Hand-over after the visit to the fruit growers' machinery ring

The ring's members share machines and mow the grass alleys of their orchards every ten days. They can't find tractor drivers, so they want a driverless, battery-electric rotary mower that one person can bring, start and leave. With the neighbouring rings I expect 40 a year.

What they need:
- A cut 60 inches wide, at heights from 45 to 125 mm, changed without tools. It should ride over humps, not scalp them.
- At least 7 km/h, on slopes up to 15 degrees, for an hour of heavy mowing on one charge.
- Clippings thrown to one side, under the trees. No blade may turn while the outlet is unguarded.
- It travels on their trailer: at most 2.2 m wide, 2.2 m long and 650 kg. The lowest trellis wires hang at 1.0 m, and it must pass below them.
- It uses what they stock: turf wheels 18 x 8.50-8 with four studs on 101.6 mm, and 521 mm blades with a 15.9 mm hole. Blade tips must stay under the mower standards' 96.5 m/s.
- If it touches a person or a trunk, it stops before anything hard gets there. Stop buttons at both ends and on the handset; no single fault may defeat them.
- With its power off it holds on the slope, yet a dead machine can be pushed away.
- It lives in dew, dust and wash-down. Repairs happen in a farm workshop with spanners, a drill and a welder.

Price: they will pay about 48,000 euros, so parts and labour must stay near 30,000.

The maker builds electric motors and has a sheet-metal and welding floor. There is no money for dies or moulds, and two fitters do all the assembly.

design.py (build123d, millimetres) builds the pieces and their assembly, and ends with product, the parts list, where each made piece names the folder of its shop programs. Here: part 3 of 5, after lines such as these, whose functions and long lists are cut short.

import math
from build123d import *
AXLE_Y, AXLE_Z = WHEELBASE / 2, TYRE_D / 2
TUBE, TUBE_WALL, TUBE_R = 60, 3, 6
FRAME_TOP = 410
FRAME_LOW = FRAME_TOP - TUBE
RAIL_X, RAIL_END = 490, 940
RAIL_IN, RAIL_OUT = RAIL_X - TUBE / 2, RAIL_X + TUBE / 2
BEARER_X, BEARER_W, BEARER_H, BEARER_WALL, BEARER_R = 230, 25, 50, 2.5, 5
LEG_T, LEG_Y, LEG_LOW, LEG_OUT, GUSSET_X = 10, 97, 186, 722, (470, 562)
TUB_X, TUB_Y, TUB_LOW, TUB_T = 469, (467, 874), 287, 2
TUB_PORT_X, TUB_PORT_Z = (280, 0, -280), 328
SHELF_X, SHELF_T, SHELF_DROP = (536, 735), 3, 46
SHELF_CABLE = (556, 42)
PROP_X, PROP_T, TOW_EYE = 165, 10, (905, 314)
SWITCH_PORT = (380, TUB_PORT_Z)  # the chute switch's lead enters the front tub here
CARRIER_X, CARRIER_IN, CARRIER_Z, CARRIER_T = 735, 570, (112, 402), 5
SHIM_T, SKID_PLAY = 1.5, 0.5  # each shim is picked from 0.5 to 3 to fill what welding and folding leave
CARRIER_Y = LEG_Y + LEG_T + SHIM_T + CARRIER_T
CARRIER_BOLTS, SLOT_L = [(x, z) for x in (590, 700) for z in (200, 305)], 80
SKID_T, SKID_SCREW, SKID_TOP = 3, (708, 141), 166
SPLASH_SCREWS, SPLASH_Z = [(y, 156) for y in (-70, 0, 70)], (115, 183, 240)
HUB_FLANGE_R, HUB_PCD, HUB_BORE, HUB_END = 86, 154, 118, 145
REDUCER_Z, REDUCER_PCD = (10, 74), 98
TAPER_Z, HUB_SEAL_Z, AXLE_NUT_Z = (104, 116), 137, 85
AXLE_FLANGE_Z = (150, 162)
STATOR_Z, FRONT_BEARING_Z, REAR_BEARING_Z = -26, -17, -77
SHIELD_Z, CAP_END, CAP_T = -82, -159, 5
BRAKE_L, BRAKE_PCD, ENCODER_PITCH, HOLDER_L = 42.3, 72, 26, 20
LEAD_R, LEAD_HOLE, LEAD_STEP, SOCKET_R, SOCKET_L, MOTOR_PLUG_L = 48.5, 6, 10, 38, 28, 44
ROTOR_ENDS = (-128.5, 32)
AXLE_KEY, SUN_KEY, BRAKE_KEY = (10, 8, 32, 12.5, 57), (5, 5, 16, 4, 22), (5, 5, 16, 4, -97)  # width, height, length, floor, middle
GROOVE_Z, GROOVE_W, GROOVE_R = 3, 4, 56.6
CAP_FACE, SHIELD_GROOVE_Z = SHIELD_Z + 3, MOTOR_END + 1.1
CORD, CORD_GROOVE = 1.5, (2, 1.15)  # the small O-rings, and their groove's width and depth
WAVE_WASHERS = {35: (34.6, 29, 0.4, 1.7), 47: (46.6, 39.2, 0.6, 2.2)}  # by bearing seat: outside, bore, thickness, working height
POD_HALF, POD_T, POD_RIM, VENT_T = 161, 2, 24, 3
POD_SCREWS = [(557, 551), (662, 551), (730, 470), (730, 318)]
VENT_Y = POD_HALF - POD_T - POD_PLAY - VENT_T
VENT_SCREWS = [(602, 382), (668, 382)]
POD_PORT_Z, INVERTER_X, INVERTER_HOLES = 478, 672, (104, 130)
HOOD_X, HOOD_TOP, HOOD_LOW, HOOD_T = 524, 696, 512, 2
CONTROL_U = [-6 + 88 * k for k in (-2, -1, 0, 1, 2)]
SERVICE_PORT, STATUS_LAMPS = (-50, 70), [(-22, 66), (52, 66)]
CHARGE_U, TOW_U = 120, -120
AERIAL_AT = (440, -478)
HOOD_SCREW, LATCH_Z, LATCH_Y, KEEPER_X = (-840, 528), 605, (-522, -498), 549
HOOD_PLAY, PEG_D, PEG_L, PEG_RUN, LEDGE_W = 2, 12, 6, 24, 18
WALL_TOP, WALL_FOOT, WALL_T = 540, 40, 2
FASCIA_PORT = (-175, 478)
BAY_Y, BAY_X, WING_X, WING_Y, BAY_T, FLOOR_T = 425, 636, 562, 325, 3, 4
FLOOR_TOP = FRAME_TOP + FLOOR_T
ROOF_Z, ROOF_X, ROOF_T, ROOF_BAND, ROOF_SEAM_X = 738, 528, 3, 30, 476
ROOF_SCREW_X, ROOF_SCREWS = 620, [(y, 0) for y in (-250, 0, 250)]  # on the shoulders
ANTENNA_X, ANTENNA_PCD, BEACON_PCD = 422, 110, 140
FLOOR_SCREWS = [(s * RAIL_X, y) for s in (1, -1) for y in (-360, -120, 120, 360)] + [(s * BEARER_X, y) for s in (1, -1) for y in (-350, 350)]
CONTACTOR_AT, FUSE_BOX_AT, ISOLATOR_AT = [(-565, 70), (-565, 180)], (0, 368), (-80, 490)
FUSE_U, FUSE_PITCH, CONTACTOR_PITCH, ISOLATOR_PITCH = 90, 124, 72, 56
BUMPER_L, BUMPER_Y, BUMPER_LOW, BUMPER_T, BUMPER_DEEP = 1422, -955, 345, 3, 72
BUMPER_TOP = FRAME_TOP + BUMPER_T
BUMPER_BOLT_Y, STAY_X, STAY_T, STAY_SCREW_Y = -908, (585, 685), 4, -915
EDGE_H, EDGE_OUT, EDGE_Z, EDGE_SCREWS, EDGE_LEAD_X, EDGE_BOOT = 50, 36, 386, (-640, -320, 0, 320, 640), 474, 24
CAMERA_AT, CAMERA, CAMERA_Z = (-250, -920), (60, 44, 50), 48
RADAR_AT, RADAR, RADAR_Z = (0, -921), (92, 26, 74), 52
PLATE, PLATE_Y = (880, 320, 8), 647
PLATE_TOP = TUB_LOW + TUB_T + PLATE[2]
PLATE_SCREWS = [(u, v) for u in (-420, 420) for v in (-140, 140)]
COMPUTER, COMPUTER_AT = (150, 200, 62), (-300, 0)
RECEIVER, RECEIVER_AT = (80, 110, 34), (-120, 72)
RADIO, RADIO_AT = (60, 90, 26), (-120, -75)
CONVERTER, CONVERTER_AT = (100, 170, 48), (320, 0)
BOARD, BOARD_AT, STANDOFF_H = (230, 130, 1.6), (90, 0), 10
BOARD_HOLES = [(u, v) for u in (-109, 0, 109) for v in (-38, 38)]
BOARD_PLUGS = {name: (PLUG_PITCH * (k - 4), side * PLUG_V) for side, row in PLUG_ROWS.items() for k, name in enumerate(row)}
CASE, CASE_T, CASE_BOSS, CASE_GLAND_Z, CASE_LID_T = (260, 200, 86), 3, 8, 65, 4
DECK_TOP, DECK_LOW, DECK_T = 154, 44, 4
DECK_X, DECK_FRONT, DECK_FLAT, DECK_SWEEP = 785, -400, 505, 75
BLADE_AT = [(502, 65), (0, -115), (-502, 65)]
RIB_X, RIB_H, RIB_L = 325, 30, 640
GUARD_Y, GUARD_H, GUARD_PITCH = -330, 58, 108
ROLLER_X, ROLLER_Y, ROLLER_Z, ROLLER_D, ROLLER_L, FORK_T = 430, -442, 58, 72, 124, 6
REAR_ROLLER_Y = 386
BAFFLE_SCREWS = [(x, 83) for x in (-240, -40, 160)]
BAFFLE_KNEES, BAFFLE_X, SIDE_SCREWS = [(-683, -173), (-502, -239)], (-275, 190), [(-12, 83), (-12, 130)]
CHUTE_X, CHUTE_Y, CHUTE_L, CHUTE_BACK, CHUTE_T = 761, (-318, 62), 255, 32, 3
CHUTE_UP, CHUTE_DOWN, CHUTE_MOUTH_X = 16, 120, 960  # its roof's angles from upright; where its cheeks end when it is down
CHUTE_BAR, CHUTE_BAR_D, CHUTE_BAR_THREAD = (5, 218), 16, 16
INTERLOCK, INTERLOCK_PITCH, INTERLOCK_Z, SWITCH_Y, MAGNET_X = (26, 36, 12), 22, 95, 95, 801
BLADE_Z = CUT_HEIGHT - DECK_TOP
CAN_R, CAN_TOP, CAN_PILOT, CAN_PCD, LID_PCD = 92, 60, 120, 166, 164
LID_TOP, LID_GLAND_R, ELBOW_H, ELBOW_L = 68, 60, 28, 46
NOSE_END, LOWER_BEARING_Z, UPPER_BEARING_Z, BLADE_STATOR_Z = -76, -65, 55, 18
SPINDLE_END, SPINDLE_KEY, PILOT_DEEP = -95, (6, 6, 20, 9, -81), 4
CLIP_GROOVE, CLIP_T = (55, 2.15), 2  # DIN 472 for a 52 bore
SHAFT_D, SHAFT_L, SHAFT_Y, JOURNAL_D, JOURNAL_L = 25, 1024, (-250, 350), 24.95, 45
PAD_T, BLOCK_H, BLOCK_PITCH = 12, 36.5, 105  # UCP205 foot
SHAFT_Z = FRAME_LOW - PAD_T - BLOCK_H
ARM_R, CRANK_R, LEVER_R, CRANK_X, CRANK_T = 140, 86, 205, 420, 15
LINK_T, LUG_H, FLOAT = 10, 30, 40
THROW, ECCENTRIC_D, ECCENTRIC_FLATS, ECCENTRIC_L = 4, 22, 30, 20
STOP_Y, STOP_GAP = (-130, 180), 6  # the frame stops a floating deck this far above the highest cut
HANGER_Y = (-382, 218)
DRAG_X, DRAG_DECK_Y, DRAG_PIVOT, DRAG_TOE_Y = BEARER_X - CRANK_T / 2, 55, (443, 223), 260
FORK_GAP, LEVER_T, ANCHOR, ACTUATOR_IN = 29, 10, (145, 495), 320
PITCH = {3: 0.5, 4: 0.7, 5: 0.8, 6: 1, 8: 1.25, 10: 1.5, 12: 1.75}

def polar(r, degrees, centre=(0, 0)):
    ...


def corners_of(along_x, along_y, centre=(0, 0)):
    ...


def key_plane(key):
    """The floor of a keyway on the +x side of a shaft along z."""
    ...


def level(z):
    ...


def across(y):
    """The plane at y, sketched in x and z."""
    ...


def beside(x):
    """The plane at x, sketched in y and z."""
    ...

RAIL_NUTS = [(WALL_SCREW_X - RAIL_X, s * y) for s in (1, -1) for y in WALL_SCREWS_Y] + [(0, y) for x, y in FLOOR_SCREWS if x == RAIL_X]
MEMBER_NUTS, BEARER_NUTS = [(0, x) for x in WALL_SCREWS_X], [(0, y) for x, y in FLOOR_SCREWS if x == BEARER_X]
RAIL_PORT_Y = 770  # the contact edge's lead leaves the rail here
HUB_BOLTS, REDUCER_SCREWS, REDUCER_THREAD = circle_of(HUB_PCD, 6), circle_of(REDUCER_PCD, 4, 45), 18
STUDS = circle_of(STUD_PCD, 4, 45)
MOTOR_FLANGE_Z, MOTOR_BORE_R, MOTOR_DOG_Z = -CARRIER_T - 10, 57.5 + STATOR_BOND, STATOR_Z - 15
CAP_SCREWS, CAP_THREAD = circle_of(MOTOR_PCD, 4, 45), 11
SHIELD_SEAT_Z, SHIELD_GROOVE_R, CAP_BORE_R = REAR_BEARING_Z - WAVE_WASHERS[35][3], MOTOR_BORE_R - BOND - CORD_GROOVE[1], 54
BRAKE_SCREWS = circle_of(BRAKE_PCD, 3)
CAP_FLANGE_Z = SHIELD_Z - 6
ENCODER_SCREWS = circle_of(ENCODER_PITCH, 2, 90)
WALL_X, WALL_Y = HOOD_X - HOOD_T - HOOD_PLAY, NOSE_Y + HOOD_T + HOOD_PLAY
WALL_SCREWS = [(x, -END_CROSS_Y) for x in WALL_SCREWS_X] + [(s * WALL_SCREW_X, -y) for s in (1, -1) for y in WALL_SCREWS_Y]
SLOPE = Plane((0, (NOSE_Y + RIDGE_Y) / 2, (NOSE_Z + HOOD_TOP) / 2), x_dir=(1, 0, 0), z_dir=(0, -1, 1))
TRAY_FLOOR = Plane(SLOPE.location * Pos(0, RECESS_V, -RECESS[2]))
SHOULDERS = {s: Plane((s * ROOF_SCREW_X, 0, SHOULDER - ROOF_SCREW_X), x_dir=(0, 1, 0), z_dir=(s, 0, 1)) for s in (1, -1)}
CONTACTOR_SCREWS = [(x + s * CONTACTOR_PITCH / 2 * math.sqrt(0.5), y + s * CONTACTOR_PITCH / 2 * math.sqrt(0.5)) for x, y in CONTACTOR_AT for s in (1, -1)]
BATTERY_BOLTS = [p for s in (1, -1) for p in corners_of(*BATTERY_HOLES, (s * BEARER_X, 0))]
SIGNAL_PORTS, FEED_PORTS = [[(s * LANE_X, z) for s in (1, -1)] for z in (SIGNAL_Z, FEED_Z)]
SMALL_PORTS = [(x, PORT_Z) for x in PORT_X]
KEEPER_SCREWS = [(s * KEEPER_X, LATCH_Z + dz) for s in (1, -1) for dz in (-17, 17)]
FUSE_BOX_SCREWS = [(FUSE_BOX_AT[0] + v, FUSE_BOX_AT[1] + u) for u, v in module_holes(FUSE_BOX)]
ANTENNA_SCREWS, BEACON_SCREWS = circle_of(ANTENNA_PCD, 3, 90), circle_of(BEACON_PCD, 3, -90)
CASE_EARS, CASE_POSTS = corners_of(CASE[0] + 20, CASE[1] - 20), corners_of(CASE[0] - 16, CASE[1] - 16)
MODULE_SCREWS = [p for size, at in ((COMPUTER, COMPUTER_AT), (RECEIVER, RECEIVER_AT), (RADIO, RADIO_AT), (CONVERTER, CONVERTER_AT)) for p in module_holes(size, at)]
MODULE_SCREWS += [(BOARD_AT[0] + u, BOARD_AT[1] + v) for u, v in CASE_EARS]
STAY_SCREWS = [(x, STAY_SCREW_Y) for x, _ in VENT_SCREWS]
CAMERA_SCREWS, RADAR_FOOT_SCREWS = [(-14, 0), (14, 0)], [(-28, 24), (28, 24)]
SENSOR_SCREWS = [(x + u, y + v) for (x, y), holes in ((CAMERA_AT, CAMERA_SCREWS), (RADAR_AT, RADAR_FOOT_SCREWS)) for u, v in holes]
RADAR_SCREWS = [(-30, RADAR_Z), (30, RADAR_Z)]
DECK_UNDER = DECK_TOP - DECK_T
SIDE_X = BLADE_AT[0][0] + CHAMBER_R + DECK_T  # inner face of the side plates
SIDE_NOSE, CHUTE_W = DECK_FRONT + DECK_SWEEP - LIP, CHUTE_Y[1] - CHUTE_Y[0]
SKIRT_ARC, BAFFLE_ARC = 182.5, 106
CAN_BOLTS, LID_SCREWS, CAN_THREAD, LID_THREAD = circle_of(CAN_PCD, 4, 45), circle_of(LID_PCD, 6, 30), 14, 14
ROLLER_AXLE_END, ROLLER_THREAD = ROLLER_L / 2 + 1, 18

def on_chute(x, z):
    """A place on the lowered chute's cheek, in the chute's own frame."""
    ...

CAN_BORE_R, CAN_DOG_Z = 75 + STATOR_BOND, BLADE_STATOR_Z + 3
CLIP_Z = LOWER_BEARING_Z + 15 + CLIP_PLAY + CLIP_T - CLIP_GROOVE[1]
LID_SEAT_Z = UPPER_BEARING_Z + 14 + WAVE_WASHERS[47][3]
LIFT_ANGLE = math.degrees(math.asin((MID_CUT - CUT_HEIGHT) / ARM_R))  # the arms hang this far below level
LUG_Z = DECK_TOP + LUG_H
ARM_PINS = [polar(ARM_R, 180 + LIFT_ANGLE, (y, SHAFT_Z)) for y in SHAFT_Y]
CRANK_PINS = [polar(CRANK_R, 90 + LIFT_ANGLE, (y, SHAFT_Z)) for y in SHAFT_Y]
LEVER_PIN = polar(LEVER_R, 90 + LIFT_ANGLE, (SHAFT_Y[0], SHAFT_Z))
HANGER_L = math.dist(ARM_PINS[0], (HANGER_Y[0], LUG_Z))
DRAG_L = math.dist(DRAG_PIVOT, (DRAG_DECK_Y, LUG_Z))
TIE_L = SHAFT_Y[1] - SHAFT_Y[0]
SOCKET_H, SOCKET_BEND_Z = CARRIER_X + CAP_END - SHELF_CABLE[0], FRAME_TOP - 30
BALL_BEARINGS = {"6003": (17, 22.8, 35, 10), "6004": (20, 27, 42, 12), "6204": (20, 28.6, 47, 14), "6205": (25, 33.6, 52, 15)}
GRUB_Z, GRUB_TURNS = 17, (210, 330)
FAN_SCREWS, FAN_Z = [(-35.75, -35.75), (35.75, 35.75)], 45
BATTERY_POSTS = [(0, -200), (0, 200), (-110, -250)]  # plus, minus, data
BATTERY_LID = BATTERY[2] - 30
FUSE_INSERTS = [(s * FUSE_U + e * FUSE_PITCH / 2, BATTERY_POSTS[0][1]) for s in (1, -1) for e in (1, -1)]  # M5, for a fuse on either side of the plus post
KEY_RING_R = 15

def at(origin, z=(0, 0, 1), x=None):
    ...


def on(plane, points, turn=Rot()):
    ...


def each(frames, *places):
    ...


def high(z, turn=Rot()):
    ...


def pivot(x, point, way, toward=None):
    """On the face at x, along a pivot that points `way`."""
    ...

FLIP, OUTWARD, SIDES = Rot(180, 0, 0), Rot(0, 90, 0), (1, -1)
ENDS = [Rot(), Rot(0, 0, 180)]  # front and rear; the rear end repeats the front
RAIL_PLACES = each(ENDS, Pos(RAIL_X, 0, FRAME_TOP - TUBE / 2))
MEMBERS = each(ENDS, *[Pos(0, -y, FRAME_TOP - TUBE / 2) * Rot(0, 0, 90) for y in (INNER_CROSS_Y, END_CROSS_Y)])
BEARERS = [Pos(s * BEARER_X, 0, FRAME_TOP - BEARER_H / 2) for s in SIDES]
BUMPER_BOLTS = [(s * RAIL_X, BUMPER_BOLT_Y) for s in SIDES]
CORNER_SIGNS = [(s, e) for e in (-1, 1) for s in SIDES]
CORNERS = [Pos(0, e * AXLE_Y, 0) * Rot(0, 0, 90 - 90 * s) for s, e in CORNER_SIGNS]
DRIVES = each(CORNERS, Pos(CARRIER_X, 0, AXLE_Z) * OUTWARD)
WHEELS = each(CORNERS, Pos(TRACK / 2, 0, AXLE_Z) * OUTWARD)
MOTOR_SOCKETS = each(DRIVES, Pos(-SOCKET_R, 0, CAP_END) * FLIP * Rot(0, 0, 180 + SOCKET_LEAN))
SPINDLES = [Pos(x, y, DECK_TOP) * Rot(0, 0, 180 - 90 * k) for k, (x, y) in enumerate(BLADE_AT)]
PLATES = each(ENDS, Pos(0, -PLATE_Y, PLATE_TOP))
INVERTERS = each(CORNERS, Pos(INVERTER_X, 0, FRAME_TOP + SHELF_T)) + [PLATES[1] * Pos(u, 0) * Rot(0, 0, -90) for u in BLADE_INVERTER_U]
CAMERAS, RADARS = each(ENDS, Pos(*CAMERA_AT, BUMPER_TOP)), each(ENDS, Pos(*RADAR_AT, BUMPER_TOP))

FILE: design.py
ANTENNAS = [Pos(s * ANTENNA_X, 0, ROOF_Z) for s in SIDES]
BATTERIES = [Pos(s * BEARER_X, 0, FLOOR_TOP) for s in SIDES]
CONTROLS = on(TRAY_FLOOR, [(u, 0) for u in CONTROL_U])
REAR_STOP, CHARGE_INLET, TOW_SOCKET = each(ENDS[1:], *on(SLOPE, [(0, 0), (CHARGE_U, 0), (TOW_U, 0)]))
KEY_EYE = Pos((CONTROLS[1] * high(49)).position)
BOARD_CASE = PLATES[0] * Pos(*BOARD_AT)
GLANDS = [at((u, math.copysign(CASE[1] / 2, v), CASE_GLAND_Z), (0, v, 0), (0, 0, 1)) for u, v in BOARD_PLUGS.values()]
FUSES = [battery * Pos(-s * FUSE_U, BATTERY_POSTS[0][1], BATTERY_LID) * Rot(0, 0, 90) for s, battery in zip(SIDES, BATTERIES)]
SWITCHES = CONTROLS[1:] + [REAR_STOP]
LATCHES = each(ENDS, Pos(HOOD_X, 0, LATCH_Z), Pos(-HOOD_X, 0, LATCH_Z) * Rot(0, 180, 0))
KEEPERS = each(ENDS, Pos(KEEPER_X, -BAY_Y, LATCH_Z), Pos(-KEEPER_X, -BAY_Y, LATCH_Z) * Rot(0, 180, 0))
BLOCKS = [at((s * RAIL_X, y, FRAME_LOW - PAD_T), (0, 0, -1), (0, s, 0)) for y in SHAFT_Y for s in SIDES]
BLOCK_RINGS = each(BLOCKS, high(BLOCK_H, Rot(-90, 0, 0)))
ROLLERS = [Pos(s * x, y, ROLLER_Z) * OUTWARD for x, y in ((ROLLER_X, ROLLER_Y), (BLADE_AT[0][0], REAR_ROLLER_Y)) for s in SIDES]
CHUTE_HINGE = Pos(CHUTE_X, sum(CHUTE_Y) / 2, LUG_Z)
CHUTE = CHUTE_HINGE * Rot(0, CHUTE_UP, 0)
CHUTE_ROD = CHUTE * Pos(CHUTE_BAR[0], 0, CHUTE_BAR[1]) * Rot(90, 0, 0)
CHUTE_SWITCH = beside(DECK_X).location * Pos(SWITCH_Y, INTERLOCK_Z)
CHUTE_MAGNET = CHUTE * across(CHUTE_W / 2 + CHUTE_T).location * Pos(*on_chute(MAGNET_X, INTERLOCK_Z)) * Rot(0, 0, CHUTE_DOWN) * FLIP
INTERLOCK_HOLES = [(0, s * INTERLOCK_PITCH / 2) for s in SIDES]
CHUTE_PIVOTS = [at((CHUTE_X, y, LUG_Z), (0, way, 0), (1, 0, 0)) for y, way in zip(CHUTE_Y, (-1, 1))]
HANGERS = [pivot(s * (CRANK_X + CRANK_T), (y, LUG_Z), s, pin) for pin, y in zip(ARM_PINS, HANGER_Y) for s in SIDES]
ECCENTRICS = [pivot(s * (CRANK_X + CRANK_T), (y, LUG_Z), s) for y in HANGER_Y for s in SIDES]
TIE_RODS = [pivot(s * CRANK_X, CRANK_PINS[0], -s, CRANK_PINS[1]) for s in SIDES]
DRAG_LINKS = [pivot(s * DRAG_X, DRAG_PIVOT, -s, (DRAG_DECK_Y, LUG_Z)) for s in SIDES]
TIE_EYES, DRAG_EYES = each(TIE_RODS, Pos(), Pos(TIE_L, 0)), each(DRAG_LINKS, Pos(), Pos(DRAG_L, 0))
ROD_WAY = Vector(0, LEVER_PIN[0] - ANCHOR[0], LEVER_PIN[1] - ANCHOR[1]).normalized()
ACTUATOR, ACTUATOR_ROD = [at((0, *p), ROD_WAY, Vector(1, 0, 0).cross(ROD_WAY)) for p in (ANCHOR, LEVER_PIN)]
ISOLATOR = at((BAY_T - BAY_X, *ISOLATOR_AT), (-1, 0, 0), (0, 1, 0))


def both_sides(x, t):
    """The planes of two plates that lie between x and x + t from the middle."""
    return [beside(x).location, beside(-x - t).location]


def both_faces(y, points, way=1):
    """On the two faces at y from a corner's axle, pointing apart (or together)."""
    return [at((x, s * y, z), (0, s * way, 0)) for s in (-1, 1) for x, z in points]


def both_walls(x, points, way=1):
    return [at((s * x, y, z), (s * way, 0, 0)) for s in SIDES for y, z in points]


PLACES = {
    # Frame
    "Rail": RAIL_PLACES,
    "Cross member": MEMBERS,
    "Bearer": BEARERS,
    "Frame nut": (each(RAIL_PLACES, *on(level(TUBE / 2), RAIL_NUTS)) + each(MEMBERS[1::2], *on(level(TUBE / 2), MEMBER_NUTS))
                  + each(BEARERS, *on(level(BEARER_H / 2), BEARER_NUTS))),
    "Anchor tube": [Pos(0, ANCHOR[0], FRAME_TOP - BEARER_W / 2) * Rot(0, 0, 90)],
    "Anchor lug": each(both_sides(FORK_GAP / 2, LEVER_T), Pos(ANCHOR[0], FRAME_TOP)),
    "Drag lug": both_sides(DRAG_X, CRANK_T),
    "Deck stop": each(both_sides(RAIL_X - LINK_T / 2, LINK_T), *[Pos(y, FRAME_LOW) for y in STOP_Y]),
    "Bumper prop": each(ENDS[1:], *both_sides(PROP_X - PROP_T / 2, PROP_T)),
    "Tow eye": both_sides(PROP_X - PROP_T / 2, PROP_T),
    "Bearing pad": [Pos(s * RAIL_X, y, FRAME_LOW - PAD_T) for y in SHAFT_Y for s in SIDES],
    "Leg": each(CORNERS, across(-LEG_Y).location, across(LEG_Y + LEG_T).location),
    "Pod shelf": CORNERS,
    "Shelf nut": each(CORNERS, *on(level(FRAME_TOP), corners_of(*INVERTER_HOLES, (INVERTER_X, 0)), FLIP)),
    "Vent nut": each(CORNERS, *both_faces(VENT_Y - SHELF_T, VENT_SCREWS, -1)),
    "Front tub": ENDS[:1],
    "Rear tub": ENDS[1:],
    "Tub grommet": on(across(TUB_Y[0]), [(x, TUB_PORT_Z) for x in TUB_PORT_X]),
    "Switch grommet": on(across(-TUB_Y[0]), [SWITCH_PORT], FLIP),
    # Wheel drives
    "Wheel carrier": CORNERS,
    "Carrier shim": each(CORNERS, *[across(y).location * Pos(x, 0) for x, _ in CARRIER_BOLTS[::-2] for y in (-LEG_Y - LEG_T, LEG_Y + LEG_T + SHIM_T)]),
    "Carrier bolt": each(CORNERS, *both_faces(CARRIER_Y, CARRIER_BOLTS)),
    "Skid plate": CORNERS,
    "Skid nut": each(CORNERS, *both_faces(CARRIER_Y - CARRIER_T - SKID_PLAY - SKID_T, [SKID_SCREW], -1), *on(beside(CARRIER_IN + SKID_T), SPLASH_SCREWS)),
    "Skid screw": each(CORNERS, *both_faces(CARRIER_Y, [SKID_SCREW])),
    "Splash plate": each(CORNERS, beside(CARRIER_IN - SKID_T).location),
    "Splash screw": each(CORNERS, *on(beside(CARRIER_IN - SKID_T), SPLASH_SCREWS, FLIP)),
    "Hub housing": DRIVES,
    "Hub bolt": each(DRIVES, *on(level(MOTOR_FLANGE_Z), HUB_BOLTS, FLIP)),
    "Taper cup": each(DRIVES, high(TAPER_Z[0], FLIP), high(TAPER_Z[1])),
    "Taper cone": each(DRIVES, high(TAPER_Z[0], FLIP), high(TAPER_Z[1])),
    "Hub seal": each(DRIVES, high(HUB_END, FLIP)),
    "Wheel axle": DRIVES,
    "Axle nut": each(DRIVES, high(AXLE_NUT_Z, FLIP)),
    "Axle key": each(DRIVES, key_plane(AXLE_KEY).location),
    "Wheel stud": each(DRIVES, *on(level(AXLE_FLANGE_Z[0]), STUDS)),
    "Wheel nut": each(DRIVES, *on(level(AXLE_FLANGE_Z[1] + 4), STUDS)),
    "Rim": WHEELS,
    "Tyre": WHEELS,
    "Reducer case": DRIVES,
    "Reducer input": DRIVES,
    "Reducer output": DRIVES,
    "Reducer screw": each(DRIVES, *on(level(REDUCER_Z[0] + 9), REDUCER_SCREWS, FLIP)),
    "Motor housing": DRIVES,
    "Spigot O-ring": each(DRIVES, high(GROOVE_Z + GROOVE_W / 2)),
    "Wheel stator": each(DRIVES, high(STATOR_Z, FLIP)),
    "Wheel windings": each(DRIVES, high(STATOR_Z, FLIP)),
    "Motor set screw": each(DRIVES, Pos(MOTOR_BORE_R + 8.4, 0, MOTOR_DOG_Z) * OUTWARD),
    "Wheel rotor": each(DRIVES, high(STATOR_Z, FLIP)),
    "Rotor shaft": DRIVES,
    "Front motor bearing inner": each(DRIVES, high(FRONT_BEARING_Z)),
    "Front motor bearing outer": each(DRIVES, high(FRONT_BEARING_Z)),
    "Rear motor bearing inner": each(DRIVES, high(REAR_BEARING_Z)),
    "Rear motor bearing outer": each(DRIVES, high(REAR_BEARING_Z)),
    "Rotor key": each(DRIVES, key_plane(SUN_KEY).location, key_plane(BRAKE_KEY).location),
    "Motor wave washer": each(DRIVES, high(SHIELD_SEAT_Z)),
    "End shield": DRIVES,
    "Shield O-ring": each(DRIVES, high(SHIELD_GROOVE_Z + CORD_GROOVE[0] / 2)),
    "Cap O-ring": each(DRIVES, high(CAP_FACE - CORD_GROOVE[1] / 2)),
    "Brake body": each(DRIVES, high(SHIELD_Z, FLIP)),
    "Brake disc": each(DRIVES, high(SHIELD_Z, FLIP)),
    "Brake screw": each(DRIVES, *on(level(SHIELD_Z - BRAKE_L), BRAKE_SCREWS, FLIP)),
    "Magnet holder": each(DRIVES, high(ROTOR_ENDS[0])),
    "Encoder magnet": each(DRIVES, high(ROTOR_ENDS[0] - HOLDER_L)),
    "Encoder": each(DRIVES, high(CAP_END + CAP_T)),

    "Encoder screw": each(DRIVES, *on(level(CAP_END), ENCODER_SCREWS, FLIP)),
    "Brake cap": DRIVES,
    "Cap screw": each(DRIVES, *on(level(CAP_FLANGE_Z), CAP_SCREWS, FLIP)),
    "Motor socket": MOTOR_SOCKETS,
    "Motor plug": each(MOTOR_SOCKETS, Pos(SOCKET_L, 0, SOCKET_H) * OUTWARD),
    # Deck
    "Deck top": [high(DECK_UNDER)],
    "Deck front": [Pos()],
    "Rear skirt": [Pos(s * BLADE_AT[0][0], BLADE_AT[0][1], DECK_LOW) * Rot(0, 0, (s < 0) * (180 - SKIRT_ARC)) for s in SIDES],
    "Centre baffle": [Pos(*BLADE_AT[1], DECK_LOW) * Rot(0, 0, 90 - BAFFLE_ARC / 2)],
    "Front baffle": [Pos()],
    "Baffle screw": on(across(DECK_FRONT), BAFFLE_SCREWS) + on(beside(-DECK_X), SIDE_SCREWS, FLIP),
    "Discharge side": both_sides(SIDE_X, DECK_T)[:1],
    "Deck side": both_sides(SIDE_X, DECK_T)[1:],
    "Deck rib": [Pos(s * RIB_X, DECK_FRONT + 6, DECK_TOP) for s in SIDES],
    "Motor guard": on(across(GUARD_Y), [(0, DECK_TOP)]),
    "Deck lug": (each(both_sides(CRANK_X, CRANK_T), *[Pos(y + THROW, LUG_Z) for y in HANGER_Y])
                 + [p for y in (CHUTE_Y[0] + CRANK_T, CHUTE_Y[1]) for p in on(across(y), [(CHUTE_X, LUG_Z)])]),
    "Drag shoe": each(both_sides(DRAG_X, CRANK_T), Pos(DRAG_DECK_Y, LUG_Z)),
    "Roller fork": [Pos(s * ROLLER_X, 0, 0) * side for s in SIDES for side in both_sides(ROLLER_AXLE_END, FORK_T)],
    "Rear fork": [Pos(s * BLADE_AT[0][0], 0, 0) * side for s in SIDES for side in both_sides(ROLLER_AXLE_END, FORK_T)],
    "Roller": ROLLERS,
    "Roller axle": ROLLERS,
    "Roller screw": each(ROLLERS, high(ROLLER_AXLE_END + FORK_T), high(-ROLLER_AXLE_END - FORK_T, FLIP)),
    "Chute": [CHUTE],
    "Chute bar": [CHUTE_ROD],
    "Bar screw": each([CHUTE_ROD], high(CHUTE_W / 2 + CHUTE_T), high(-CHUTE_W / 2 - CHUTE_T, FLIP)),
    "Chute magnet": [CHUTE_MAGNET],
    "Magnet screw": each([CHUTE_MAGNET], *on(level(-CHUTE_T), INTERLOCK_HOLES, FLIP)),
    "Chute switch": [CHUTE_SWITCH],
    "Switch screw": each([CHUTE_SWITCH], *on(level(INTERLOCK[2]), INTERLOCK_HOLES)),
    "Friction washer": CHUTE_PIVOTS,
    "Chute pin": CHUTE_PIVOTS,
    # Blade spindles
    "Spindle housing": SPINDLES,
    "Spindle bolt": each(SPINDLES, *on(level(-DECK_T), CAN_BOLTS, FLIP)),
    "Spindle wave washer": each(SPINDLES, high(LID_SEAT_Z, FLIP)),
    "Lid O-ring": each(SPINDLES, high(CAN_TOP - CORD_GROOVE[1] / 2)),
    "Spindle lid": SPINDLES,
    "Lid screw": each(SPINDLES, *on(level(LID_TOP), LID_SCREWS)),
    "Spindle gland": each(SPINDLES, Pos(LID_GLAND_R, 0, LID_TOP)),
    "Blade stator": each(SPINDLES, high(BLADE_STATOR_Z)),
    "Blade windings": each(SPINDLES, high(BLADE_STATOR_Z)),
    "Spindle set screw": each(SPINDLES, Pos(CAN_BORE_R + 8.4, 0, CAN_DOG_Z) * OUTWARD),
    "Blade rotor": each(SPINDLES, high(BLADE_STATOR_Z)),
    "Spindle": SPINDLES,
    "Lower spindle bearing inner": each(SPINDLES, high(LOWER_BEARING_Z)),
    "Lower spindle bearing outer": each(SPINDLES, high(LOWER_BEARING_Z)),
    "Spindle circlip": each(SPINDLES, high(CLIP_Z + CLIP_GROOVE[1] - CLIP_T)),
    "Upper spindle bearing inner": each(SPINDLES, high(UPPER_BEARING_Z)),
    "Upper spindle bearing outer": each(SPINDLES, high(UPPER_BEARING_Z)),
    "Spindle seal": each(SPINDLES, high(NOSE_END)),
    "Spindle key": each(SPINDLES, key_plane(SPINDLE_KEY).location),
    "Blade hub": SPINDLES,
    "Blade": each(SPINDLES, high(BLADE_Z)),
    "Blade retainer": SPINDLES,
    "Blade bolt": each(SPINDLES, high(BLADE_Z - 6, FLIP)),
    # Deck lift
    "Lift shaft": [Pos(0, y, SHAFT_Z) * OUTWARD for y in SHAFT_Y],
    "Shaft sleeve": [Pos(0, SHAFT_Y[0], SHAFT_Z) * OUTWARD],
    "Bell crank": [side * Pos(y, SHAFT_Z) * Rot(0, 0, LIFT_ANGLE) for y in SHAFT_Y for side in both_sides(CRANK_X, CRANK_T)],
    "Lift lever": each(both_sides(FORK_GAP / 2, LEVER_T), Pos(SHAFT_Y[0], SHAFT_Z) * Rot(0, 0, LIFT_ANGLE)),
    "Pillow block": BLOCKS,
    "Pillow block ring": BLOCK_RINGS,
    "Grub screw": each(BLOCK_RINGS, *[high(GRUB_Z, Rot(0, 0, turn)) * Pos(JOURNAL_D / 2 + 6, 0) * OUTWARD for turn in GRUB_TURNS]),
    "Block bolt": each(BLOCKS, *[Pos(s * BLOCK_PITCH / 2, 0, 15) for s in SIDES]),
    "Hanger": each(HANGERS, high(1)),
    "Tie rod": each(TIE_RODS, high(1)),
    "Drag link": each(DRAG_LINKS, high(1)),
    "Hanger bush": each(HANGERS, high(1)),
    "Link bush": each(TIE_EYES, high(1)),
    "Drag bush": each(DRAG_EYES, high(1)),
    "Link pin": each(HANGERS, Pos(HANGER_L, 0)) + TIE_EYES,
    "Drag pin": DRAG_EYES,
    "Eccentric": ECCENTRICS,
    "Eccentric bolt": each(ECCENTRICS, Pos(THROW, 0, ECCENTRIC_L)),
    "Actuator case": [ACTUATOR],
    "Actuator rod": [ACTUATOR_ROD],
    "Actuator pin": [pivot(-25, p, 1) for p in (ANCHOR, LEVER_PIN)],
    "Actuator washer": [pivot(-25, p, -1) for p in (ANCHOR, LEVER_PIN)],
    "Actuator nut": [pivot(-26.6, p, -1) for p in (ANCHOR, LEVER_PIN)],
    # Battery bay
    "Battery floor": [high(FRAME_TOP)],
    "Floor nut": on(level(FRAME_TOP), CONTACTOR_SCREWS + FUSE_BOX_SCREWS, FLIP),
    "Lever wiper": [Pos(0, SHAFT_Y[0], FLOOR_TOP)],
    "Lug wiper": [Pos(0, ANCHOR[0], FLOOR_TOP)],
    "Floor screw": on(level(FLOOR_TOP), FLOOR_SCREWS),
    "Front bulkhead": ENDS[:1],
    "Rear bulkhead": ENDS[1:],
    "Bay side": [Pos()],
    "Isolator side": [Pos()],
    "Roof nut": [place for plane in SHOULDERS.values() for place in on(plane.offset(-ROOF_T - BAY_T), ROOF_SCREWS, FLIP)],
    "Hood seal": each(ENDS, across(-BAY_Y).location),
    "Bulkhead grommet": each(ENDS, *on(across(-BAY_Y), SIGNAL_PORTS)),
    "Port grommet": on(across(-BAY_Y), FEED_PORTS) + each(ENDS, *on(across(-BAY_Y), SMALL_PORTS)),
    "Battery": BATTERIES,
    "Battery bolt": on(level(FLOOR_TOP + 5), BATTERY_BOLTS),
    "Battery nut": on(level(FRAME_TOP), BATTERY_BOLTS, FLIP),
    "Main fuse": FUSES,
    "Fuse screw": each(FUSES, *on(level(6), [(0, s * FUSE_PITCH / 2) for s in SIDES])),
    "Contactor": on(level(FLOOR_TOP), CONTACTOR_AT),
    "Power screw": on(level(FLOOR_TOP + 6), CONTACTOR_SCREWS),
    "Fuse box": [Pos(*FUSE_BOX_AT, FLOOR_TOP) * Rot(0, 0, -90)],
    "Fuse box screw": on(level(FLOOR_TOP + 3), FUSE_BOX_SCREWS),
    "Isolator": [ISOLATOR],
    "Isolator screw": each([ISOLATOR], *on(level(BAY_T), corners_of(ISOLATOR_PITCH, ISOLATOR_PITCH))),
    "Roof": [Pos()],
    "Roof screw": [place for plane in SHOULDERS.values() for place in on(plane, ROOF_SCREWS)],
    "Antenna base": ANTENNAS,
    "Antenna dome": ANTENNAS,
    "Antenna screw": each(ANTENNAS, *on(level(-ROOF_T), ANTENNA_SCREWS, FLIP)),
    "Beacon base": [high(ROOF_Z)],
    "Beacon lens": [high(ROOF_Z)],
    "Beacon nut": on(level(ROOF_Z - ROOF_T), BEACON_SCREWS, FLIP),
    "Beacon screw": on(level(ROOF_Z + 4), BEACON_SCREWS),
    # Controls and inverters
    "Control plate": each(PLATES[:1], high(-PLATE[2])),
    "Inverter plate": each(PLATES[1:], high(-PLATE[2])),
    "Plate screw": each(PLATES, *on(level(TUB_LOW - PLATE_TOP), PLATE_SCREWS, FLIP)),
    "Computer": each(PLATES[:1], Pos(*COMPUTER_AT)),
    "RTK receiver": each(PLATES[:1], Pos(*RECEIVER_AT)),
    "Radio": each(PLATES[:1], Pos(*RADIO_AT)),
    "Converter": each(PLATES[:1], Pos(*CONVERTER_AT)),
    "Module screw": each(PLATES[:1], *on(level(3), MODULE_SCREWS)),
    "Board case": [BOARD_CASE],
    "Case gland": each([BOARD_CASE], *GLANDS),
    "Case lid": [BOARD_CASE * high(CASE[2])],
    "Case screw": each([BOARD_CASE], *on(level(CASE[2] + CASE_LID_T), CASE_POSTS)),
    "Standoff": each([BOARD_CASE], *on(level(CASE_BOSS), BOARD_HOLES)),
    "Safety board": [BOARD_CASE * high(CASE_BOSS + STANDOFF_H)],
    "Board screw": each([BOARD_CASE], *on(level(CASE_BOSS + STANDOFF_H + BOARD[2]), BOARD_HOLES)),
    "Inverter": INVERTERS,
    "Inverter screw": each(INVERTERS, *on(level(4), corners_of(*INVERTER_HOLES))),
    "Fan": each(INVERTERS, *on(across(-75), [(0, FAN_Z)])),
    "Fan screw": each(INVERTERS, *on(across(-100), [(x, FAN_Z + z) for x, z in FAN_SCREWS])),
    # Pods
    "Shelf grommet": each(CORNERS, Pos(*SHELF_CABLE, FRAME_TOP + SHELF_T)),
    "Vent plate": each(CORNERS, across(-VENT_Y).location, across(VENT_Y + VENT_T).location),
    "Pod nut": each(CORNERS, *both_faces(VENT_Y + VENT_T, POD_SCREWS)),
    "Vent screw": [at((s * x, e * (AXLE_Y - VENT_Y - VENT_T), z), (0, -e, 0)) for s, e in CORNER_SIGNS for x, z in VENT_SCREWS],
    "Stay bolt": [at((s * x, e * (AXLE_Y + VENT_Y + VENT_T + STAY_T), z), (0, e, 0)) for s, e in CORNER_SIGNS for x, z in VENT_SCREWS],
    "Pod cover": CORNERS,
    "Pod screw": each(CORNERS, *both_faces(POD_HALF, POD_SCREWS)),
    # End bays and hoods
    "Bay wall": ENDS,
    "Wall screw": each(ENDS, *on(level(FRAME_TOP + WALL_T), WALL_SCREWS)),
    "Wall grommet": each(ENDS, *[at((s * WALL_X, -AXLE_Y, POD_PORT_Z), (s, 0, 0), (0, 0, 1)) for s in SIDES]),
    "Fascia grommet": each(ENDS, *on(across(WALL_Y), [FASCIA_PORT])),
    "Rail grommet": each(ENDS, at((RAIL_IN, -RAIL_PORT_Y, FRAME_TOP - TUBE / 2), (-1, 0, 0))),
    "Hood nut": each(ENDS, *both_walls(WALL_X - WALL_T, [HOOD_SCREW], -1)),
    "Front hood": ENDS[:1],
    "Rear hood": ENDS[1:],
    "Hood side": ENDS,
    "Hood side left": ENDS,
    "Control tray": [TRAY_FLOOR.location],
    "Hood peg": each(ENDS, *both_walls(WALL_X, [HOOD_SCREW])),
    "Hood screw": each(ENDS, *both_walls(WALL_X + PEG_L, [HOOD_SCREW])),
    "Latch": LATCHES,
    "Latch nut": each(LATCHES, *on(beside(-HOOD_T), [(y, 0) for y in LATCH_Y], FLIP)),
    "Latch screw": each(LATCHES, *on(beside(2), [(y, 0) for y in LATCH_Y])),
    "Keeper": KEEPERS,
    "Keeper nut": each(ENDS, *on(across(BAY_T - BAY_Y), KEEPER_SCREWS, FLIP)),
    "Keeper screw": each(ENDS, *on(across(-BAY_Y - 2), KEEPER_SCREWS)),
    "Sounder": CONTROLS[:1],
    "Key switch": CONTROLS[1:2],
    "Ignition key": each(CONTROLS[1:2], high(20)),
    "Key ring": [KEY_EYE * high(-1.55 - KEY_RING_R, Rot(90, 0, 0))],
    "Spare key": [KEY_EYE * high(-2.7 - 2 * KEY_RING_R)],
    "Stop button": [CONTROLS[2], REAR_STOP],
    "Push button": CONTROLS[3:],
    "Contact block": each(SWITCHES, high(-12)),
    "Service port": on(SLOPE, [SERVICE_PORT]),
    "Panel nut": each(CONTROLS + on(SLOPE, [SERVICE_PORT]) + [REAR_STOP, TOW_SOCKET], high(-HOOD_T, FLIP)),
    "Status lamp": on(SLOPE, STATUS_LAMPS),
    "Lamp nut": each(on(SLOPE, STATUS_LAMPS), high(-HOOD_T, FLIP)),
    "Aerial": [Pos(*AERIAL_AT, HOOD_TOP)],
    "Aerial nut": [Pos(*AERIAL_AT, HOOD_TOP - HOOD_T) * FLIP],
    "Charge inlet": [CHARGE_INLET],
    "Tow socket": [TOW_SOCKET],
    "Inlet nut": [CHARGE_INLET * high(-HOOD_T, FLIP)],
    # Bumpers
    "Bumper beam": ENDS,
    "Sensor nut": each(ENDS, *on(level(FRAME_TOP), SENSOR_SCREWS, FLIP)),
    "Crush tube": each(ENDS, *on(level(FRAME_TOP - TUBE / 2), BUMPER_BOLTS)),
    "Bumper washer": each(ENDS, *on(level(BUMPER_TOP), BUMPER_BOLTS), *on(level(FRAME_LOW), BUMPER_BOLTS, FLIP)),
    "Bumper bolt": each(ENDS, *on(level(BUMPER_TOP + 1.6), BUMPER_BOLTS)),
    "Bumper nut": each(ENDS, *on(level(FRAME_LOW - 1.6), BUMPER_BOLTS, FLIP)),
    "Bumper stay": [Pos(s * sum(STAY_X) / 2, 0, 0) * ENDS[e > 0] for s, e in CORNER_SIGNS],
    "Stay nut": [Pos(s * x, -e * y, FRAME_TOP - STAY_T) * FLIP for s, e in CORNER_SIGNS for x, y in STAY_SCREWS],
    "Stay screw": each(ENDS, *on(level(BUMPER_TOP), [(s * x, y) for s in SIDES for x, y in STAY_SCREWS])),
    "Contact edge": each(ENDS, Pos(0, BUMPER_Y, EDGE_Z)),
    "Edge screw": each(ENDS, *[at((x, BUMPER_Y + BUMPER_T, EDGE_Z), (0, 1, 0)) for x in EDGE_SCREWS]),
    "Camera bracket": CAMERAS,
    "Camera": each(CAMERAS, high(CAMERA_Z)),
    "Camera screw": each(CAMERAS, *both_walls(CAMERA[0] / 2 + 2, [(0, CAMERA_Z)])),
    "Radar bracket": RADARS,
    "Radar case": each(RADARS, high(RADAR_Z)),
    "Radar face": each(RADARS, high(RADAR_Z)),
    "Radar screw": each(RADARS, *[at((x, 3, z), (0, 1, 0)) for x, z in RADAR_SCREWS]),
    "Sensor screw": each(CAMERAS, *on(level(2), CAMERA_SCREWS)) + each(RADARS, *on(level(3), RADAR_FOOT_SCREWS)),
}


# What each piece is

STEEL, STRONG_STEEL, SHAFT_STEEL, SHEET, BILLET = "mild steel S235", "structural steel S355", "steel C45", "aluminium 5052-H32", "aluminium 6061-T6"
SILVER, ZINC, BRIGHT, BLACK, RED = "#b9bdbd paint", "zinc steel", "aluminium", "black plastic", "red plastic"
WHEEL = "turf wheel 18 x 8.50-8 on a steel rim 8 x 7, 4 holes on 101.6, 370 kg"
TAPER = "taper roller bearing 32008, 40 x 68 x 19"
REDUCER = "two-stage planetary reducer kit 118 x 64, 30:1, 150 N m, 320 N m peak, greased for life"
WHEEL_MOTOR = "frameless brushless motor 115 x 30, bore 30, 48 V, 4.3 N m at 3000 rpm, 12 N m peak, Hall sensors and thermistor"
BLADE_MOTOR = "frameless brushless motor 150 x 25, bore 35, 48 V, 9 N m at 3400 rpm, 22 N m peak, Hall sensors and thermistor"
BRAKE = "spring-applied holding brake 6 N m, 24 V, bore 14, 87 x 42.3, flange"
PILLOW_BLOCK = "cast-iron pedestal bearing unit for a 25 mm shaft, foot 140 x 38"
LIFT_ACTUATOR = "electric linear actuator 24 V, 2000 N, 7 mm/s, stroke 150, self-locking, with end switches, overload cut-off and potentiometer"
ANTENNA = "multi-band satellite antenna 180 mm, screw flange with gasket, TNC"
BEACON = "amber LED beacon 24 V 10 W, three-screw base with gasket"
LATCH = "right-angle draw latch with keeper"
KEY_SWITCH = "key switch, 2 positions, 54 mm bezel, 22 mm hole"
RADAR_UNIT = "77 GHz obstacle radar 24 V 3 W, IP67"


def made(folder, material, finish):
    return {"folder": folder, "material": material, "finish": finish}


def unit(name, material, finish, grams, *threads):
    return {"bought": name, "material": material, "finish": finish, "grams": grams, **({"threads": list(threads)} if threads else {})}


def male(d, start, end, pitch=None):
    return {"male": True, "d": d, "pitch": pitch or PITCH[d], "from": start, "to": end}


def female(d, start, end, pitch=None):
    return {**male(d, start, end, pitch), "male": False}


def ball_bearing(name, share):
    bore, _, outside, width = BALL_BEARINGS[name]
    grams, kind = {"6003": (39, ""), "6004": (69, " C4"), "6204": (106, " creep-free"), "6205": (128, " C4")}[name]  # the 6204's two O-rings are left out
    return unit(f"sealed ball bearing {name}-2RS{kind}, {bore} x {outside} x {width}", "bearing steel 100Cr6", "bright steel", round(share * grams))


def grommet(hole, bore, panel):
    return unit(f"EPDM cable grommet, hole {hole}, bore {bore}, groove {panel}", "rubber", "black rubber", round(hole * hole / 200, 1))


def membrane_grommet(hole, panel):
    return unit(f"EPDM blind grommet to be pierced, hole {hole}, groove {panel}", "rubber", "black rubber", round(hole * hole / 200, 1))


def bush(bore, seat):
    return unit(f"dry-running polymer collar bush, bore {bore}, seat {seat}, 9 long", "filled pa6 with solid lubricant", "dark grey plastic",
                round(bore * (seat - bore) / 30, 1))


def flange_bolt(d, length, grams):
    return unit(f"hex flange bolt M{d} x {length}, class 8.8, zinc plated, DIN 6921", "steel", ZINC, grams, male(d, (0, 0, -2 * PITCH[d]), (0, 0, -length)))


def wave_washer(seat, newtons, grams):
    outside, bore, t, _ = WAVE_WASHERS[seat]
    return {**unit(f"wave spring washer {outside} x {bore} x {t}, {newtons} N", "spring steel", "bright steel", grams), "flexible": True}


STEM = male(22, (0, 0, 0), (0, 0, -12), 1.5)
DOG_SCREW = unit("dog-point set screw M5 x 10, ISO 4028, with sealing patch", "stainless steel A2", "bright steel", 1, male(5, (0, 0, 0), (0, 0, -7.5)))
PIVOT_PIN = unit("shoulder screw 12 x 12, M10, ISO 7379, 12.9, with locking patch", "alloy steel 12.9", "blackened steel", 33, male(10, (0, 0, -3), (0, 0, -16)))

PIECES = {
    # Frame
    "Rail": made("rail", STEEL, SILVER),
    "Cross member": made("cross_member", STEEL, SILVER),
    "Bearer": made("bearer", STEEL, SILVER),
    "Frame nut": unit("blind rivet nut M6, countersunk head, wall 1.5 to 4, steel", "steel", ZINC, 3.5, female(6, (0, 0, -8), (0, 0, -15))),
    "Anchor tube": made("anchor_tube", STEEL, SILVER),
    "Anchor lug": made("anchor_lug", STEEL, SILVER),
    "Drag lug": made("drag_lug", STRONG_STEEL, SILVER),
    "Deck stop": made("deck_stop", STEEL, SILVER),
    "Bumper prop": made("bumper_prop", STEEL, SILVER),
    "Tow eye": made("tow_eye", STEEL, SILVER),
    "Bearing pad": made("bearing_pad", STEEL, SILVER),
    "Leg": made("leg", STEEL, SILVER),
    "Pod shelf": made("pod_shelf", STEEL, SILVER),
    "Shelf nut": {"bought": "CLINCH M5"},
    "Vent nut": {"bought": "CLINCH M6"},
    "Front tub": made("front_tub", STEEL, SILVER),
    "Rear tub": made("rear_tub", STEEL, SILVER),
    "Tub grommet": grommet(25, 19, 2),
    "Switch grommet": membrane_grommet(20, 2),
    # Wheel drives
    "Wheel carrier": made("wheel_carrier", STRONG_STEEL, ZINC),
    "Carrier shim": made("carrier_shim", "stainless steel 304", "bright steel"),
    "Carrier bolt": flange_bolt(10, 20, 28),
    "Skid plate": made("skid_plate", STEEL, ZINC),
    "Skid nut": {"bought": "CLINCH M6"},
    "Skid screw": {"bought": "ISO7380 M6x12"},
    "Splash plate": made("splash_plate", STEEL, ZINC),
    "Splash screw": {"bought": "ISO4762 M6x10"},
    "Hub housing": made("hub_housing", BILLET, BRIGHT),
    "Hub bolt": {"bought": "ISO4762 M8x30"},
    "Taper cup": unit(TAPER, "bearing steel 100Cr6", "ground steel", 89),
    "Taper cone": unit(TAPER, "bearing steel 100Cr6", "ground steel", 181),
    "Hub seal": unit("rotary shaft seal 50 x 72 x 8, type AS, nbr", "rubber", "black rubber", 37),
    "Wheel axle": made("wheel_axle", SHAFT_STEEL, ZINC),
    "Axle nut": unit("self-locking bearing lock nut KM8, M40 x 1.5", "steel", "blackened steel", 85, female(40, (0, 0, 0), (0, 0, 9), 1.5)),
    "Axle key": unit("parallel key DIN6885 A 10 x 8 x 32, steel C45", "steel C45", "bright steel", 19),
    "Wheel stud": unit("knurled wheel stud M12 x 34", "steel", ZINC, 41, male(12, (0, 0, 12), (0, 0, 34))),
    "Wheel nut": unit("flange nut M12, class 8, zinc plated, DIN 6923", "steel", ZINC, 22, female(12, (0, 0, 0), (0, 0, 12))),
    "Rim": unit(WHEEL, "steel", SILVER, 3600),
    "Tyre": unit(WHEEL, "rubber NR", "black rubber", 5400),
    "Reducer case": unit(REDUCER, "steel", "blackened steel", 2600),
    "Reducer input": unit(REDUCER, "steel", "bright steel", 100),
    "Reducer output": unit(REDUCER, "steel", "bright steel", 1100),
    "Reducer screw": {"bought": "ISO4762 M8x70"},
    "Motor housing": made("motor_housing", BILLET, BRIGHT),
    "Spigot O-ring": {"bought": "ORING 113x3"},
    "Wheel stator": unit(WHEEL_MOTOR, "laminated silicon steel", "steel", 800),
    "Wheel windings": unit(WHEEL_MOTOR, "copper, potted", "copper", 520),
    "Motor set screw": DOG_SCREW,
    "Wheel rotor": unit(WHEEL_MOTOR, "steel with neodymium magnets", "nickel", 780),
    "Rotor shaft": made("rotor_shaft", SHAFT_STEEL, "bright steel"),
    "Front motor bearing inner": ball_bearing("6004", 0.35),
    "Front motor bearing outer": ball_bearing("6004", 0.65),
    "Rear motor bearing inner": ball_bearing("6003", 0.35),
    "Rear motor bearing outer": ball_bearing("6003", 0.65),
    "Rotor key": unit("parallel key DIN6885 A 5 x 5 x 16, steel C45", "steel C45", "bright steel", 3),
    "Motor wave washer": wave_washer(35, 60, 0.9),
    "End shield": made("end_shield", BILLET, BRIGHT),
    "Shield O-ring": {"bought": "ORING 112x1.5"},
    "Cap O-ring": {"bought": "ORING 108x1.5"},
    "Brake body": unit(BRAKE, "mild steel S235", ZINC, 1060),
    "Brake disc": unit(BRAKE, "steel hub, aluminium disc with linings", "black linings", 80),
    "Brake screw": {"bought": "ISO4762 M4x50"},
    "Magnet holder": made("magnet_holder", BILLET, BRIGHT),
    "Encoder magnet": unit("disc magnet 6 x 3, diametrically magnetised, N35SH", "neodymium", "nickel", 0.6),
    "Encoder": unit("on-axis magnetic encoder module 36 mm, 5 V, 4096 steps", "potted board", "green plastic", 12,
                    *[female(3, (x, y, 0), (x, y, 7)) for x, y in ENCODER_SCREWS]),
    "Encoder screw": unit("self-sealing socket cap screw M3 x 10", "stainless steel A2", "bright steel", 0.9, male(3, (0, 0, 0), (0, 0, -10))),
    "Brake cap": made("brake_cap", BILLET, BRIGHT),
    "Cap screw": {"bought": "ISO4762 M5x25"},
    "Motor socket": unit("swivelling right-angle hybrid motor socket M25 x 1.5, 3 power contacts of 45 A and 12 for signals, IP67", "zinc alloy", "nickel", 110,
                         male(25, (0, 0, 0), (0, 0, -6), 1.5), male(23, (SOCKET_L - 10, 0, SOCKET_H), (SOCKET_L, 0, SOCKET_H), 1)),
    "Motor plug": unit("keyed hybrid motor plug M23 x 1, cable 14 to 17, IP67", "zinc alloy", "nickel", 100, female(23, (0, 0, -8), (0, 0, 0), 1)),
    # Deck
    "Deck top": made("deck_top", STRONG_STEEL, SILVER),
    "Deck front": made("deck_front", STRONG_STEEL, SILVER),
    "Rear skirt": made("rear_skirt", STEEL, SILVER),
    "Centre baffle": made("centre_baffle", STEEL, SILVER),
    "Front baffle": made("front_baffle", STEEL, SILVER),
    "Baffle screw": {"bought": "ISO7380 M8x8"},
    "Discharge side": made("discharge_side", STEEL, SILVER),
    "Deck side": made("deck_side", STEEL, SILVER),
    "Deck rib": made("deck_rib", STEEL, SILVER),
    "Motor guard": made("motor_guard", STEEL, SILVER),
    "Deck lug": made("deck_lug", STEEL, SILVER),
    "Drag shoe": made("drag_shoe", STEEL, SILVER),
    "Roller fork": made("roller_fork", STEEL, SILVER),
    "Rear fork": made("rear_fork", STEEL, SILVER),
    "Roller": made("roller", "HDPE", "#e6d23c plastic"),
    "Roller axle": made("roller_axle", "stainless steel 303", "bright steel"),
    "Roller screw": {"bought": "ISO7380 M10x20"},
    "Chute": made("chute", SHEET, BRIGHT),
    "Chute bar": made("chute_bar", BILLET, BRIGHT),
    "Bar screw": {"bought": "ISO7380 M8x16"},
    "Chute magnet": unit("coded magnet for a safety switch, 36 x 26 x 12", "PBT-GF30", RED, 25, *[female(4, (x, y, 0), (x, y, INTERLOCK[2])) for x, y in INTERLOCK_HOLES]),
    "Magnet screw": {"bought": "ISO7380 M4x10"},
    "Chute switch": unit("coded non-contact safety switch 24 V 0.4 A, 2 contacts, 36 x 26 x 12, IP69K", "PBT-GF30", RED, 30),
    "Switch screw": {"bought": "ISO7380 M4x16"},
    "Friction washer": unit("polyurethane spring 18 x 12.2 x 10, 90 Shore A", "polyurethane rubber", "black rubber", 2),
    "Chute pin": PIVOT_PIN,
    # Blade spindles
    "Spindle housing": made("spindle_housing", BILLET, "black paint"),
    "Spindle bolt": {"bought": "ISO4762 M8x16"},
    "Spindle wave washer": wave_washer(47, 90, 2.3),
    "Lid O-ring": {"bought": "ORING 150x1.5"},
    "Spindle lid": made("spindle_lid", BILLET, "black paint"),
    "Lid screw": {"bought": "ISO4762 M6x20"},
    "Spindle gland": unit("swivel elbow cable gland M25 x 1.5, cable 13 to 18", "pa6", BLACK, 40, male(25, (0, 0, 0), (0, 0, -10), 1.5)),
    "Blade stator": unit(BLADE_MOTOR, "laminated silicon steel", "steel", 1000),
    "Blade windings": unit(BLADE_MOTOR, "copper, potted", "copper", 780),
    "Spindle set screw": DOG_SCREW,
    "Blade rotor": unit(BLADE_MOTOR, "steel with neodymium magnets", "nickel", 1300),
    "Spindle": made("spindle", SHAFT_STEEL, "bright steel"),
    "Lower spindle bearing inner": ball_bearing("6205", 0.35),
    "Lower spindle bearing outer": ball_bearing("6205", 0.65),
    "Spindle circlip": unit("bore circlip DIN 472 52 x 2, groove 55 x 2.15", "spring steel", "blackened steel", 8.8),
    "Upper spindle bearing inner": ball_bearing("6204", 0.35),
    "Upper spindle bearing outer": ball_bearing("6204", 0.65),
    "Spindle seal": unit("rotary shaft seal 40 x 62 x 7, type AS, nbr", "rubber", "black rubber", 28),
    "Spindle key": unit("parallel key DIN6885 A 6 x 6 x 20, steel C45", "steel C45", "bright steel", 5),
    "Blade hub": made("blade_hub", SHAFT_STEEL, ZINC),
    "Blade": unit("high-lift mower blade 521 x 64 x 6.35, 15.9 hole, heat-treated", "hardened boron steel", "black paint", 1750),
    "Blade retainer": made("blade_retainer", SHAFT_STEEL, ZINC),
    "Blade bolt": unit("hexagon blade bolt M12 x 40, left-hand thread, class 10.9", "alloy steel 10.9", ZINC, 48, male(12, (0, 0, 0), (0, 0, -40))),
    # Deck lift
    "Lift shaft": made("lift_shaft", STRONG_STEEL, ZINC),
    "Shaft sleeve": made("shaft_sleeve", STRONG_STEEL, ZINC),
    "Bell crank": made("bell_crank", STEEL, ZINC),
    "Lift lever": made("lift_lever", STEEL, ZINC),
    "Pillow block": unit(PILLOW_BLOCK, "cast iron", "dark grey paint", 715),
    "Pillow block ring": unit(PILLOW_BLOCK, "bearing steel 100Cr6", "bright steel", 86,
                              *[female(6, (*polar(12.5, turn), GRUB_Z), (*polar(16.8, turn), GRUB_Z)) for turn in GRUB_TURNS]),
    "Grub screw": {"bought": "ISO4026 M6x6"},
    "Block bolt": flange_bolt(10, 25, 30),
    "Hanger": made("hanger", STEEL, ZINC),
    "Tie rod": made("tie_rod", STEEL, ZINC),
    "Drag link": made("drag_link", STEEL, ZINC),
    "Hanger bush": bush(ECCENTRIC_D, ECCENTRIC_D + 3),
    "Link bush": bush(12, 14),
    "Drag bush": bush(16, 18),
    "Link pin": PIVOT_PIN,
    "Drag pin": unit("shoulder screw 16 x 12, M12, 12.9, with locking patch", "alloy steel 12.9", "blackened steel", 68, male(12, (0, 0, -3), (0, 0, -18))),
    "Eccentric": made("eccentric", "stainless steel 303", "bright steel"),
    "Eccentric bolt": flange_bolt(10, 35, 35),
    "Actuator case": unit(LIFT_ACTUATOR, "aluminium and zinc", BRIGHT, 1450),
    "Actuator rod": unit(LIFT_ACTUATOR, "stainless steel", "chrome", 580),
    "Actuator pin": unit("shoulder screw 10 x 50, M8, ISO 7379, 12.9", "alloy steel 12.9", "blackened steel", 45, male(8, (0, 0, -3), (0, 0, -13))),
    "Actuator washer": {"bought": "ISO7089 M8"},
    "Actuator nut": {"bought": "ISO7040 M8"},
    # Battery bay
    "Battery floor": made("battery_floor", SHEET, BRIGHT),
    "Floor nut": {"bought": "CLINCH M5"},
    "Lever wiper": made("lever_wiper", "foam", "black foam"),
    "Lug wiper": made("lug_wiper", "foam", "black foam"),
    "Floor screw": flange_bolt(6, 20, 7),
    "Front bulkhead": made("front_bulkhead", SHEET, BRIGHT),
    "Rear bulkhead": made("rear_bulkhead", SHEET, BRIGHT),
    "Bay side": made("bay_side", SHEET, BRIGHT),
    "Isolator side": made("isolator_side", SHEET, BRIGHT),
    "Roof nut": {"bought": "CLINCH M6"},
    "Hood seal": made("hood_seal", "foam", "black foam"),
    "Bulkhead grommet": grommet(40, 32, 3),
    "Port grommet": grommet(25, 19, 3),

    "Battery": unit("lithium iron phosphate battery 51.2 V 135 Ah, IP65, with protection board, thermistors and CAN", "steel case", "dark grey paint", 62500,
                    *[female(5, (x, y, BATTERY_LID), (x, y, BATTERY_LID - 9)) for x, y in FUSE_INSERTS]),
    "Battery bolt": {"bought": "ISO4762 M8x16"},
    "Battery nut": unit("self-clinching nut M8, hole 10.5", "steel", ZINC, 3.3, female(8, (0, 0, 5.5), (0, 0, -0.9))),
    "Main fuse": unit("covered class T fuse holder with fuse 175 A 125 V DC, breaking 20 kA", "PBT-GF30 V0", BLACK, 330),
    "Fuse screw": {"bought": "ISO4762 M5x12"},
    "Contactor": unit("sealed DC contactor 400 A, coil 24 V 0.2 A, with mirror contact and precharge resistor", "PBT-GF30 V0", BLACK, 450),
    "Power screw": {"bought": "ISO4762 M5x12"},
    "Fuse box": unit("fused distribution box 80 V 400 A, plus and minus bars, 7 switched and 2 live outlets", "PC V0", BLACK, 1600),
    "Fuse box screw": {"bought": "ISO4762 M5x10"},
    "Isolator": unit("battery isolator switch 60 V 400 A", "PA6-GF30 V0", RED, 320,
                     *[female(5, (x, y, 0), (x, y, -11)) for x, y in corners_of(ISOLATOR_PITCH, ISOLATOR_PITCH)]),
    "Isolator screw": {"bought": "ISO7380 M5x12"},
    "Roof": made("roof", SHEET, BRIGHT),
    "Roof screw": {"bought": "ISO7380 M6x12"},
    "Antenna base": unit(ANTENNA, "aluminium", "black paint", 300, *[female(5, (x, y, 0), (x, y, 8)) for x, y in ANTENNA_SCREWS]),
    "Antenna dome": unit(ANTENNA, "ASA", "white plastic", 180),
    "Antenna screw": {"bought": "ISO7380 M5x10"},
    "Beacon base": unit(BEACON, "ABS", BLACK, 260),
    "Beacon lens": unit(BEACON, "PC", "#ff7a10 plastic", 140),
    "Beacon nut": {"bought": "CLINCH M4"},
    "Beacon screw": {"bought": "ISO7380 M4x10"},
    # Controls and inverters
    "Control plate": made("control_plate", SHEET, BRIGHT),
    "Inverter plate": made("inverter_plate", SHEET, BRIGHT),
    "Plate screw": {"bought": "ISO7380 M6x10"},
    "Computer": unit("sealed navigation computer 24 V 30 W, with inertial unit, modem and CAN", "aluminium", "black paint", 2000),
    "RTK receiver": unit("dual-antenna RTK satellite receiver 24 V 3 W", "aluminium", "blue paint", 350),
    "Radio": unit("handset receiver 24 V 2 W, with CAN and two radio stop contacts", "aluminium", "dark grey paint", 180),
    "Converter": unit("sealed DC converter 51 V to 24 V 360 W", "aluminium", BRIGHT, 1200),
    "Module screw": {"bought": "ISO4762 M5x10"},
    "Board case": unit("die-cast aluminium enclosure 260 x 200 x 90 with fixing flanges, IP67", "aluminium", "light grey paint", 1550,
                       *[female(3, (u, v, CASE_BOSS), (u, v, CASE_BOSS - 6.5)) for u, v in BOARD_HOLES],
                       *[female(4, (u, v, CASE[2]), (u, v, CASE[2] - 12)) for u, v in CASE_POSTS],
                       *[female(16, list(gland.position), list((gland * high(-CASE_T)).position), 1.5) for gland in GLANDS]),
    "Case gland": unit("nylon cable gland M16 x 1.5, cable 4.5 to 10, IP68", "pa6", BLACK, 7, male(16, (0, 0, 0), (0, 0, -8), 1.5)),
    "Case lid": unit("enclosure lid 260 x 200 with gasket and pressure vent, IP67", "aluminium", "light grey paint", 550),
    "Case screw": {"bought": "ISO4762 M4x12"},
    "Standoff": unit("male-female hexagon standoff M3 x 10 + 5, 5.5 across flats, brass", "brass", "brass", 2,
                     male(3, (0, 0, 0), (0, 0, -5)), female(3, (0, 0, 10), (0, 0, 3))),
    "Safety board": made("safety_board", "FR4", "green"),
    "Board screw": {"bought": "ISO4762 M3x6"},
    "Inverter": unit("brushless motor inverter 48 V, 80 A, 180 A peak, IP65, with CAN, encoder input, safe stop and heat sink", "aluminium", "dark grey paint", 1500,
                     *[female(4, (x, -75, FAN_Z + z), (x, -66, FAN_Z + z)) for x, z in FAN_SCREWS]),
    "Inverter screw": {"bought": "ISO4762 M5x10"},
    "Fan": unit("axial fan 80 x 80 x 25, 24 V 2.4 W, 64 m3/h, IP68", "pbt, glass-filled", BLACK, 74),
    "Fan screw": {"bought": "ISO4762 M4x30"},
    # Pods
    "Shelf grommet": grommet(25, 19, 3),
    "Vent plate": made("vent_plate", SHEET, BRIGHT),
    "Pod nut": unit("blind rivet nut M5, flat head 10 x 1, wall 0.5 to 3, steel", "steel", ZINC, 2.2, female(5, (0, 0, -5), (0, 0, -12))),
    "Vent screw": {"bought": "ISO7380 M6x12"},
    "Stay bolt": {"bought": "ISO7380 M6x16"},
    "Pod cover": made("pod_cover", SHEET, BRIGHT),
    "Pod screw": {"bought": "ISO7380 M5x16"},
    # End bays and hoods
    "Bay wall": made("bay_wall", SHEET, BRIGHT),
    "Wall screw": flange_bolt(6, 16, 6),
    "Wall grommet": membrane_grommet(40, 2),
    "Fascia grommet": membrane_grommet(20, 2),
    "Rail grommet": membrane_grommet(20, 3),
    "Hood nut": {"bought": "CLINCH M6"},
    "Front hood": made("front_hood", SHEET, BRIGHT),
    "Rear hood": made("rear_hood", SHEET, BRIGHT),
    "Hood side": made("hood_side", SHEET, BRIGHT),
    "Hood side left": made("hood_side_left", SHEET, BRIGHT),
    "Control tray": made("control_tray", SHEET, BRIGHT),
    "Hood peg": unit("round spacer 12 x 6, bore 6.2, stainless", "stainless steel A2", "bright steel", 4),
    "Hood screw": {"bought": "ISO7380 M6x12"},
    "Latch": unit(LATCH, "steel", "#8a1c1c paint", 60),
    "Latch nut": {"bought": "CLINCH M4"},
    "Latch screw": {"bought": "ISO7380 M4x6"},
    "Keeper": unit(LATCH, "steel", ZINC, 20),
    "Keeper nut": {"bought": "CLINCH M4"},
    "Keeper screw": {"bought": "ISO7380 M4x8"},
    "Sounder": unit("panel sounder 24 V 0.5 W, 58 mm face, 22 mm hole", "ABS", BLACK, 45, STEM),
    "Key switch": unit(KEY_SWITCH, "zinc alloy", BLACK, 90, STEM),
    "Ignition key": unit(KEY_SWITCH, "brass", "chrome", 12),
    "Key ring": unit("key ring 30, wire 1.6", "stainless steel", "chrome", 1.5),
    "Spare key": unit("spare key", "brass", "chrome", 6),
    "Stop button": unit("emergency stop button 22 mm, 40 mm head, twist release", "pa6", RED, 28, STEM),
    "Push button": unit("flush push button 22 mm, 36 mm bezel, momentary", "pa6", "dark grey plastic", 16, STEM),
    "Contact block": unit("clip-on contact block, 2 poles, 24 V 3 A", "pa6", "grey plastic", 28),
    "Service port": unit("panel USB socket with rubber cap, 22 mm hole", "pa6", BLACK, 18, STEM),
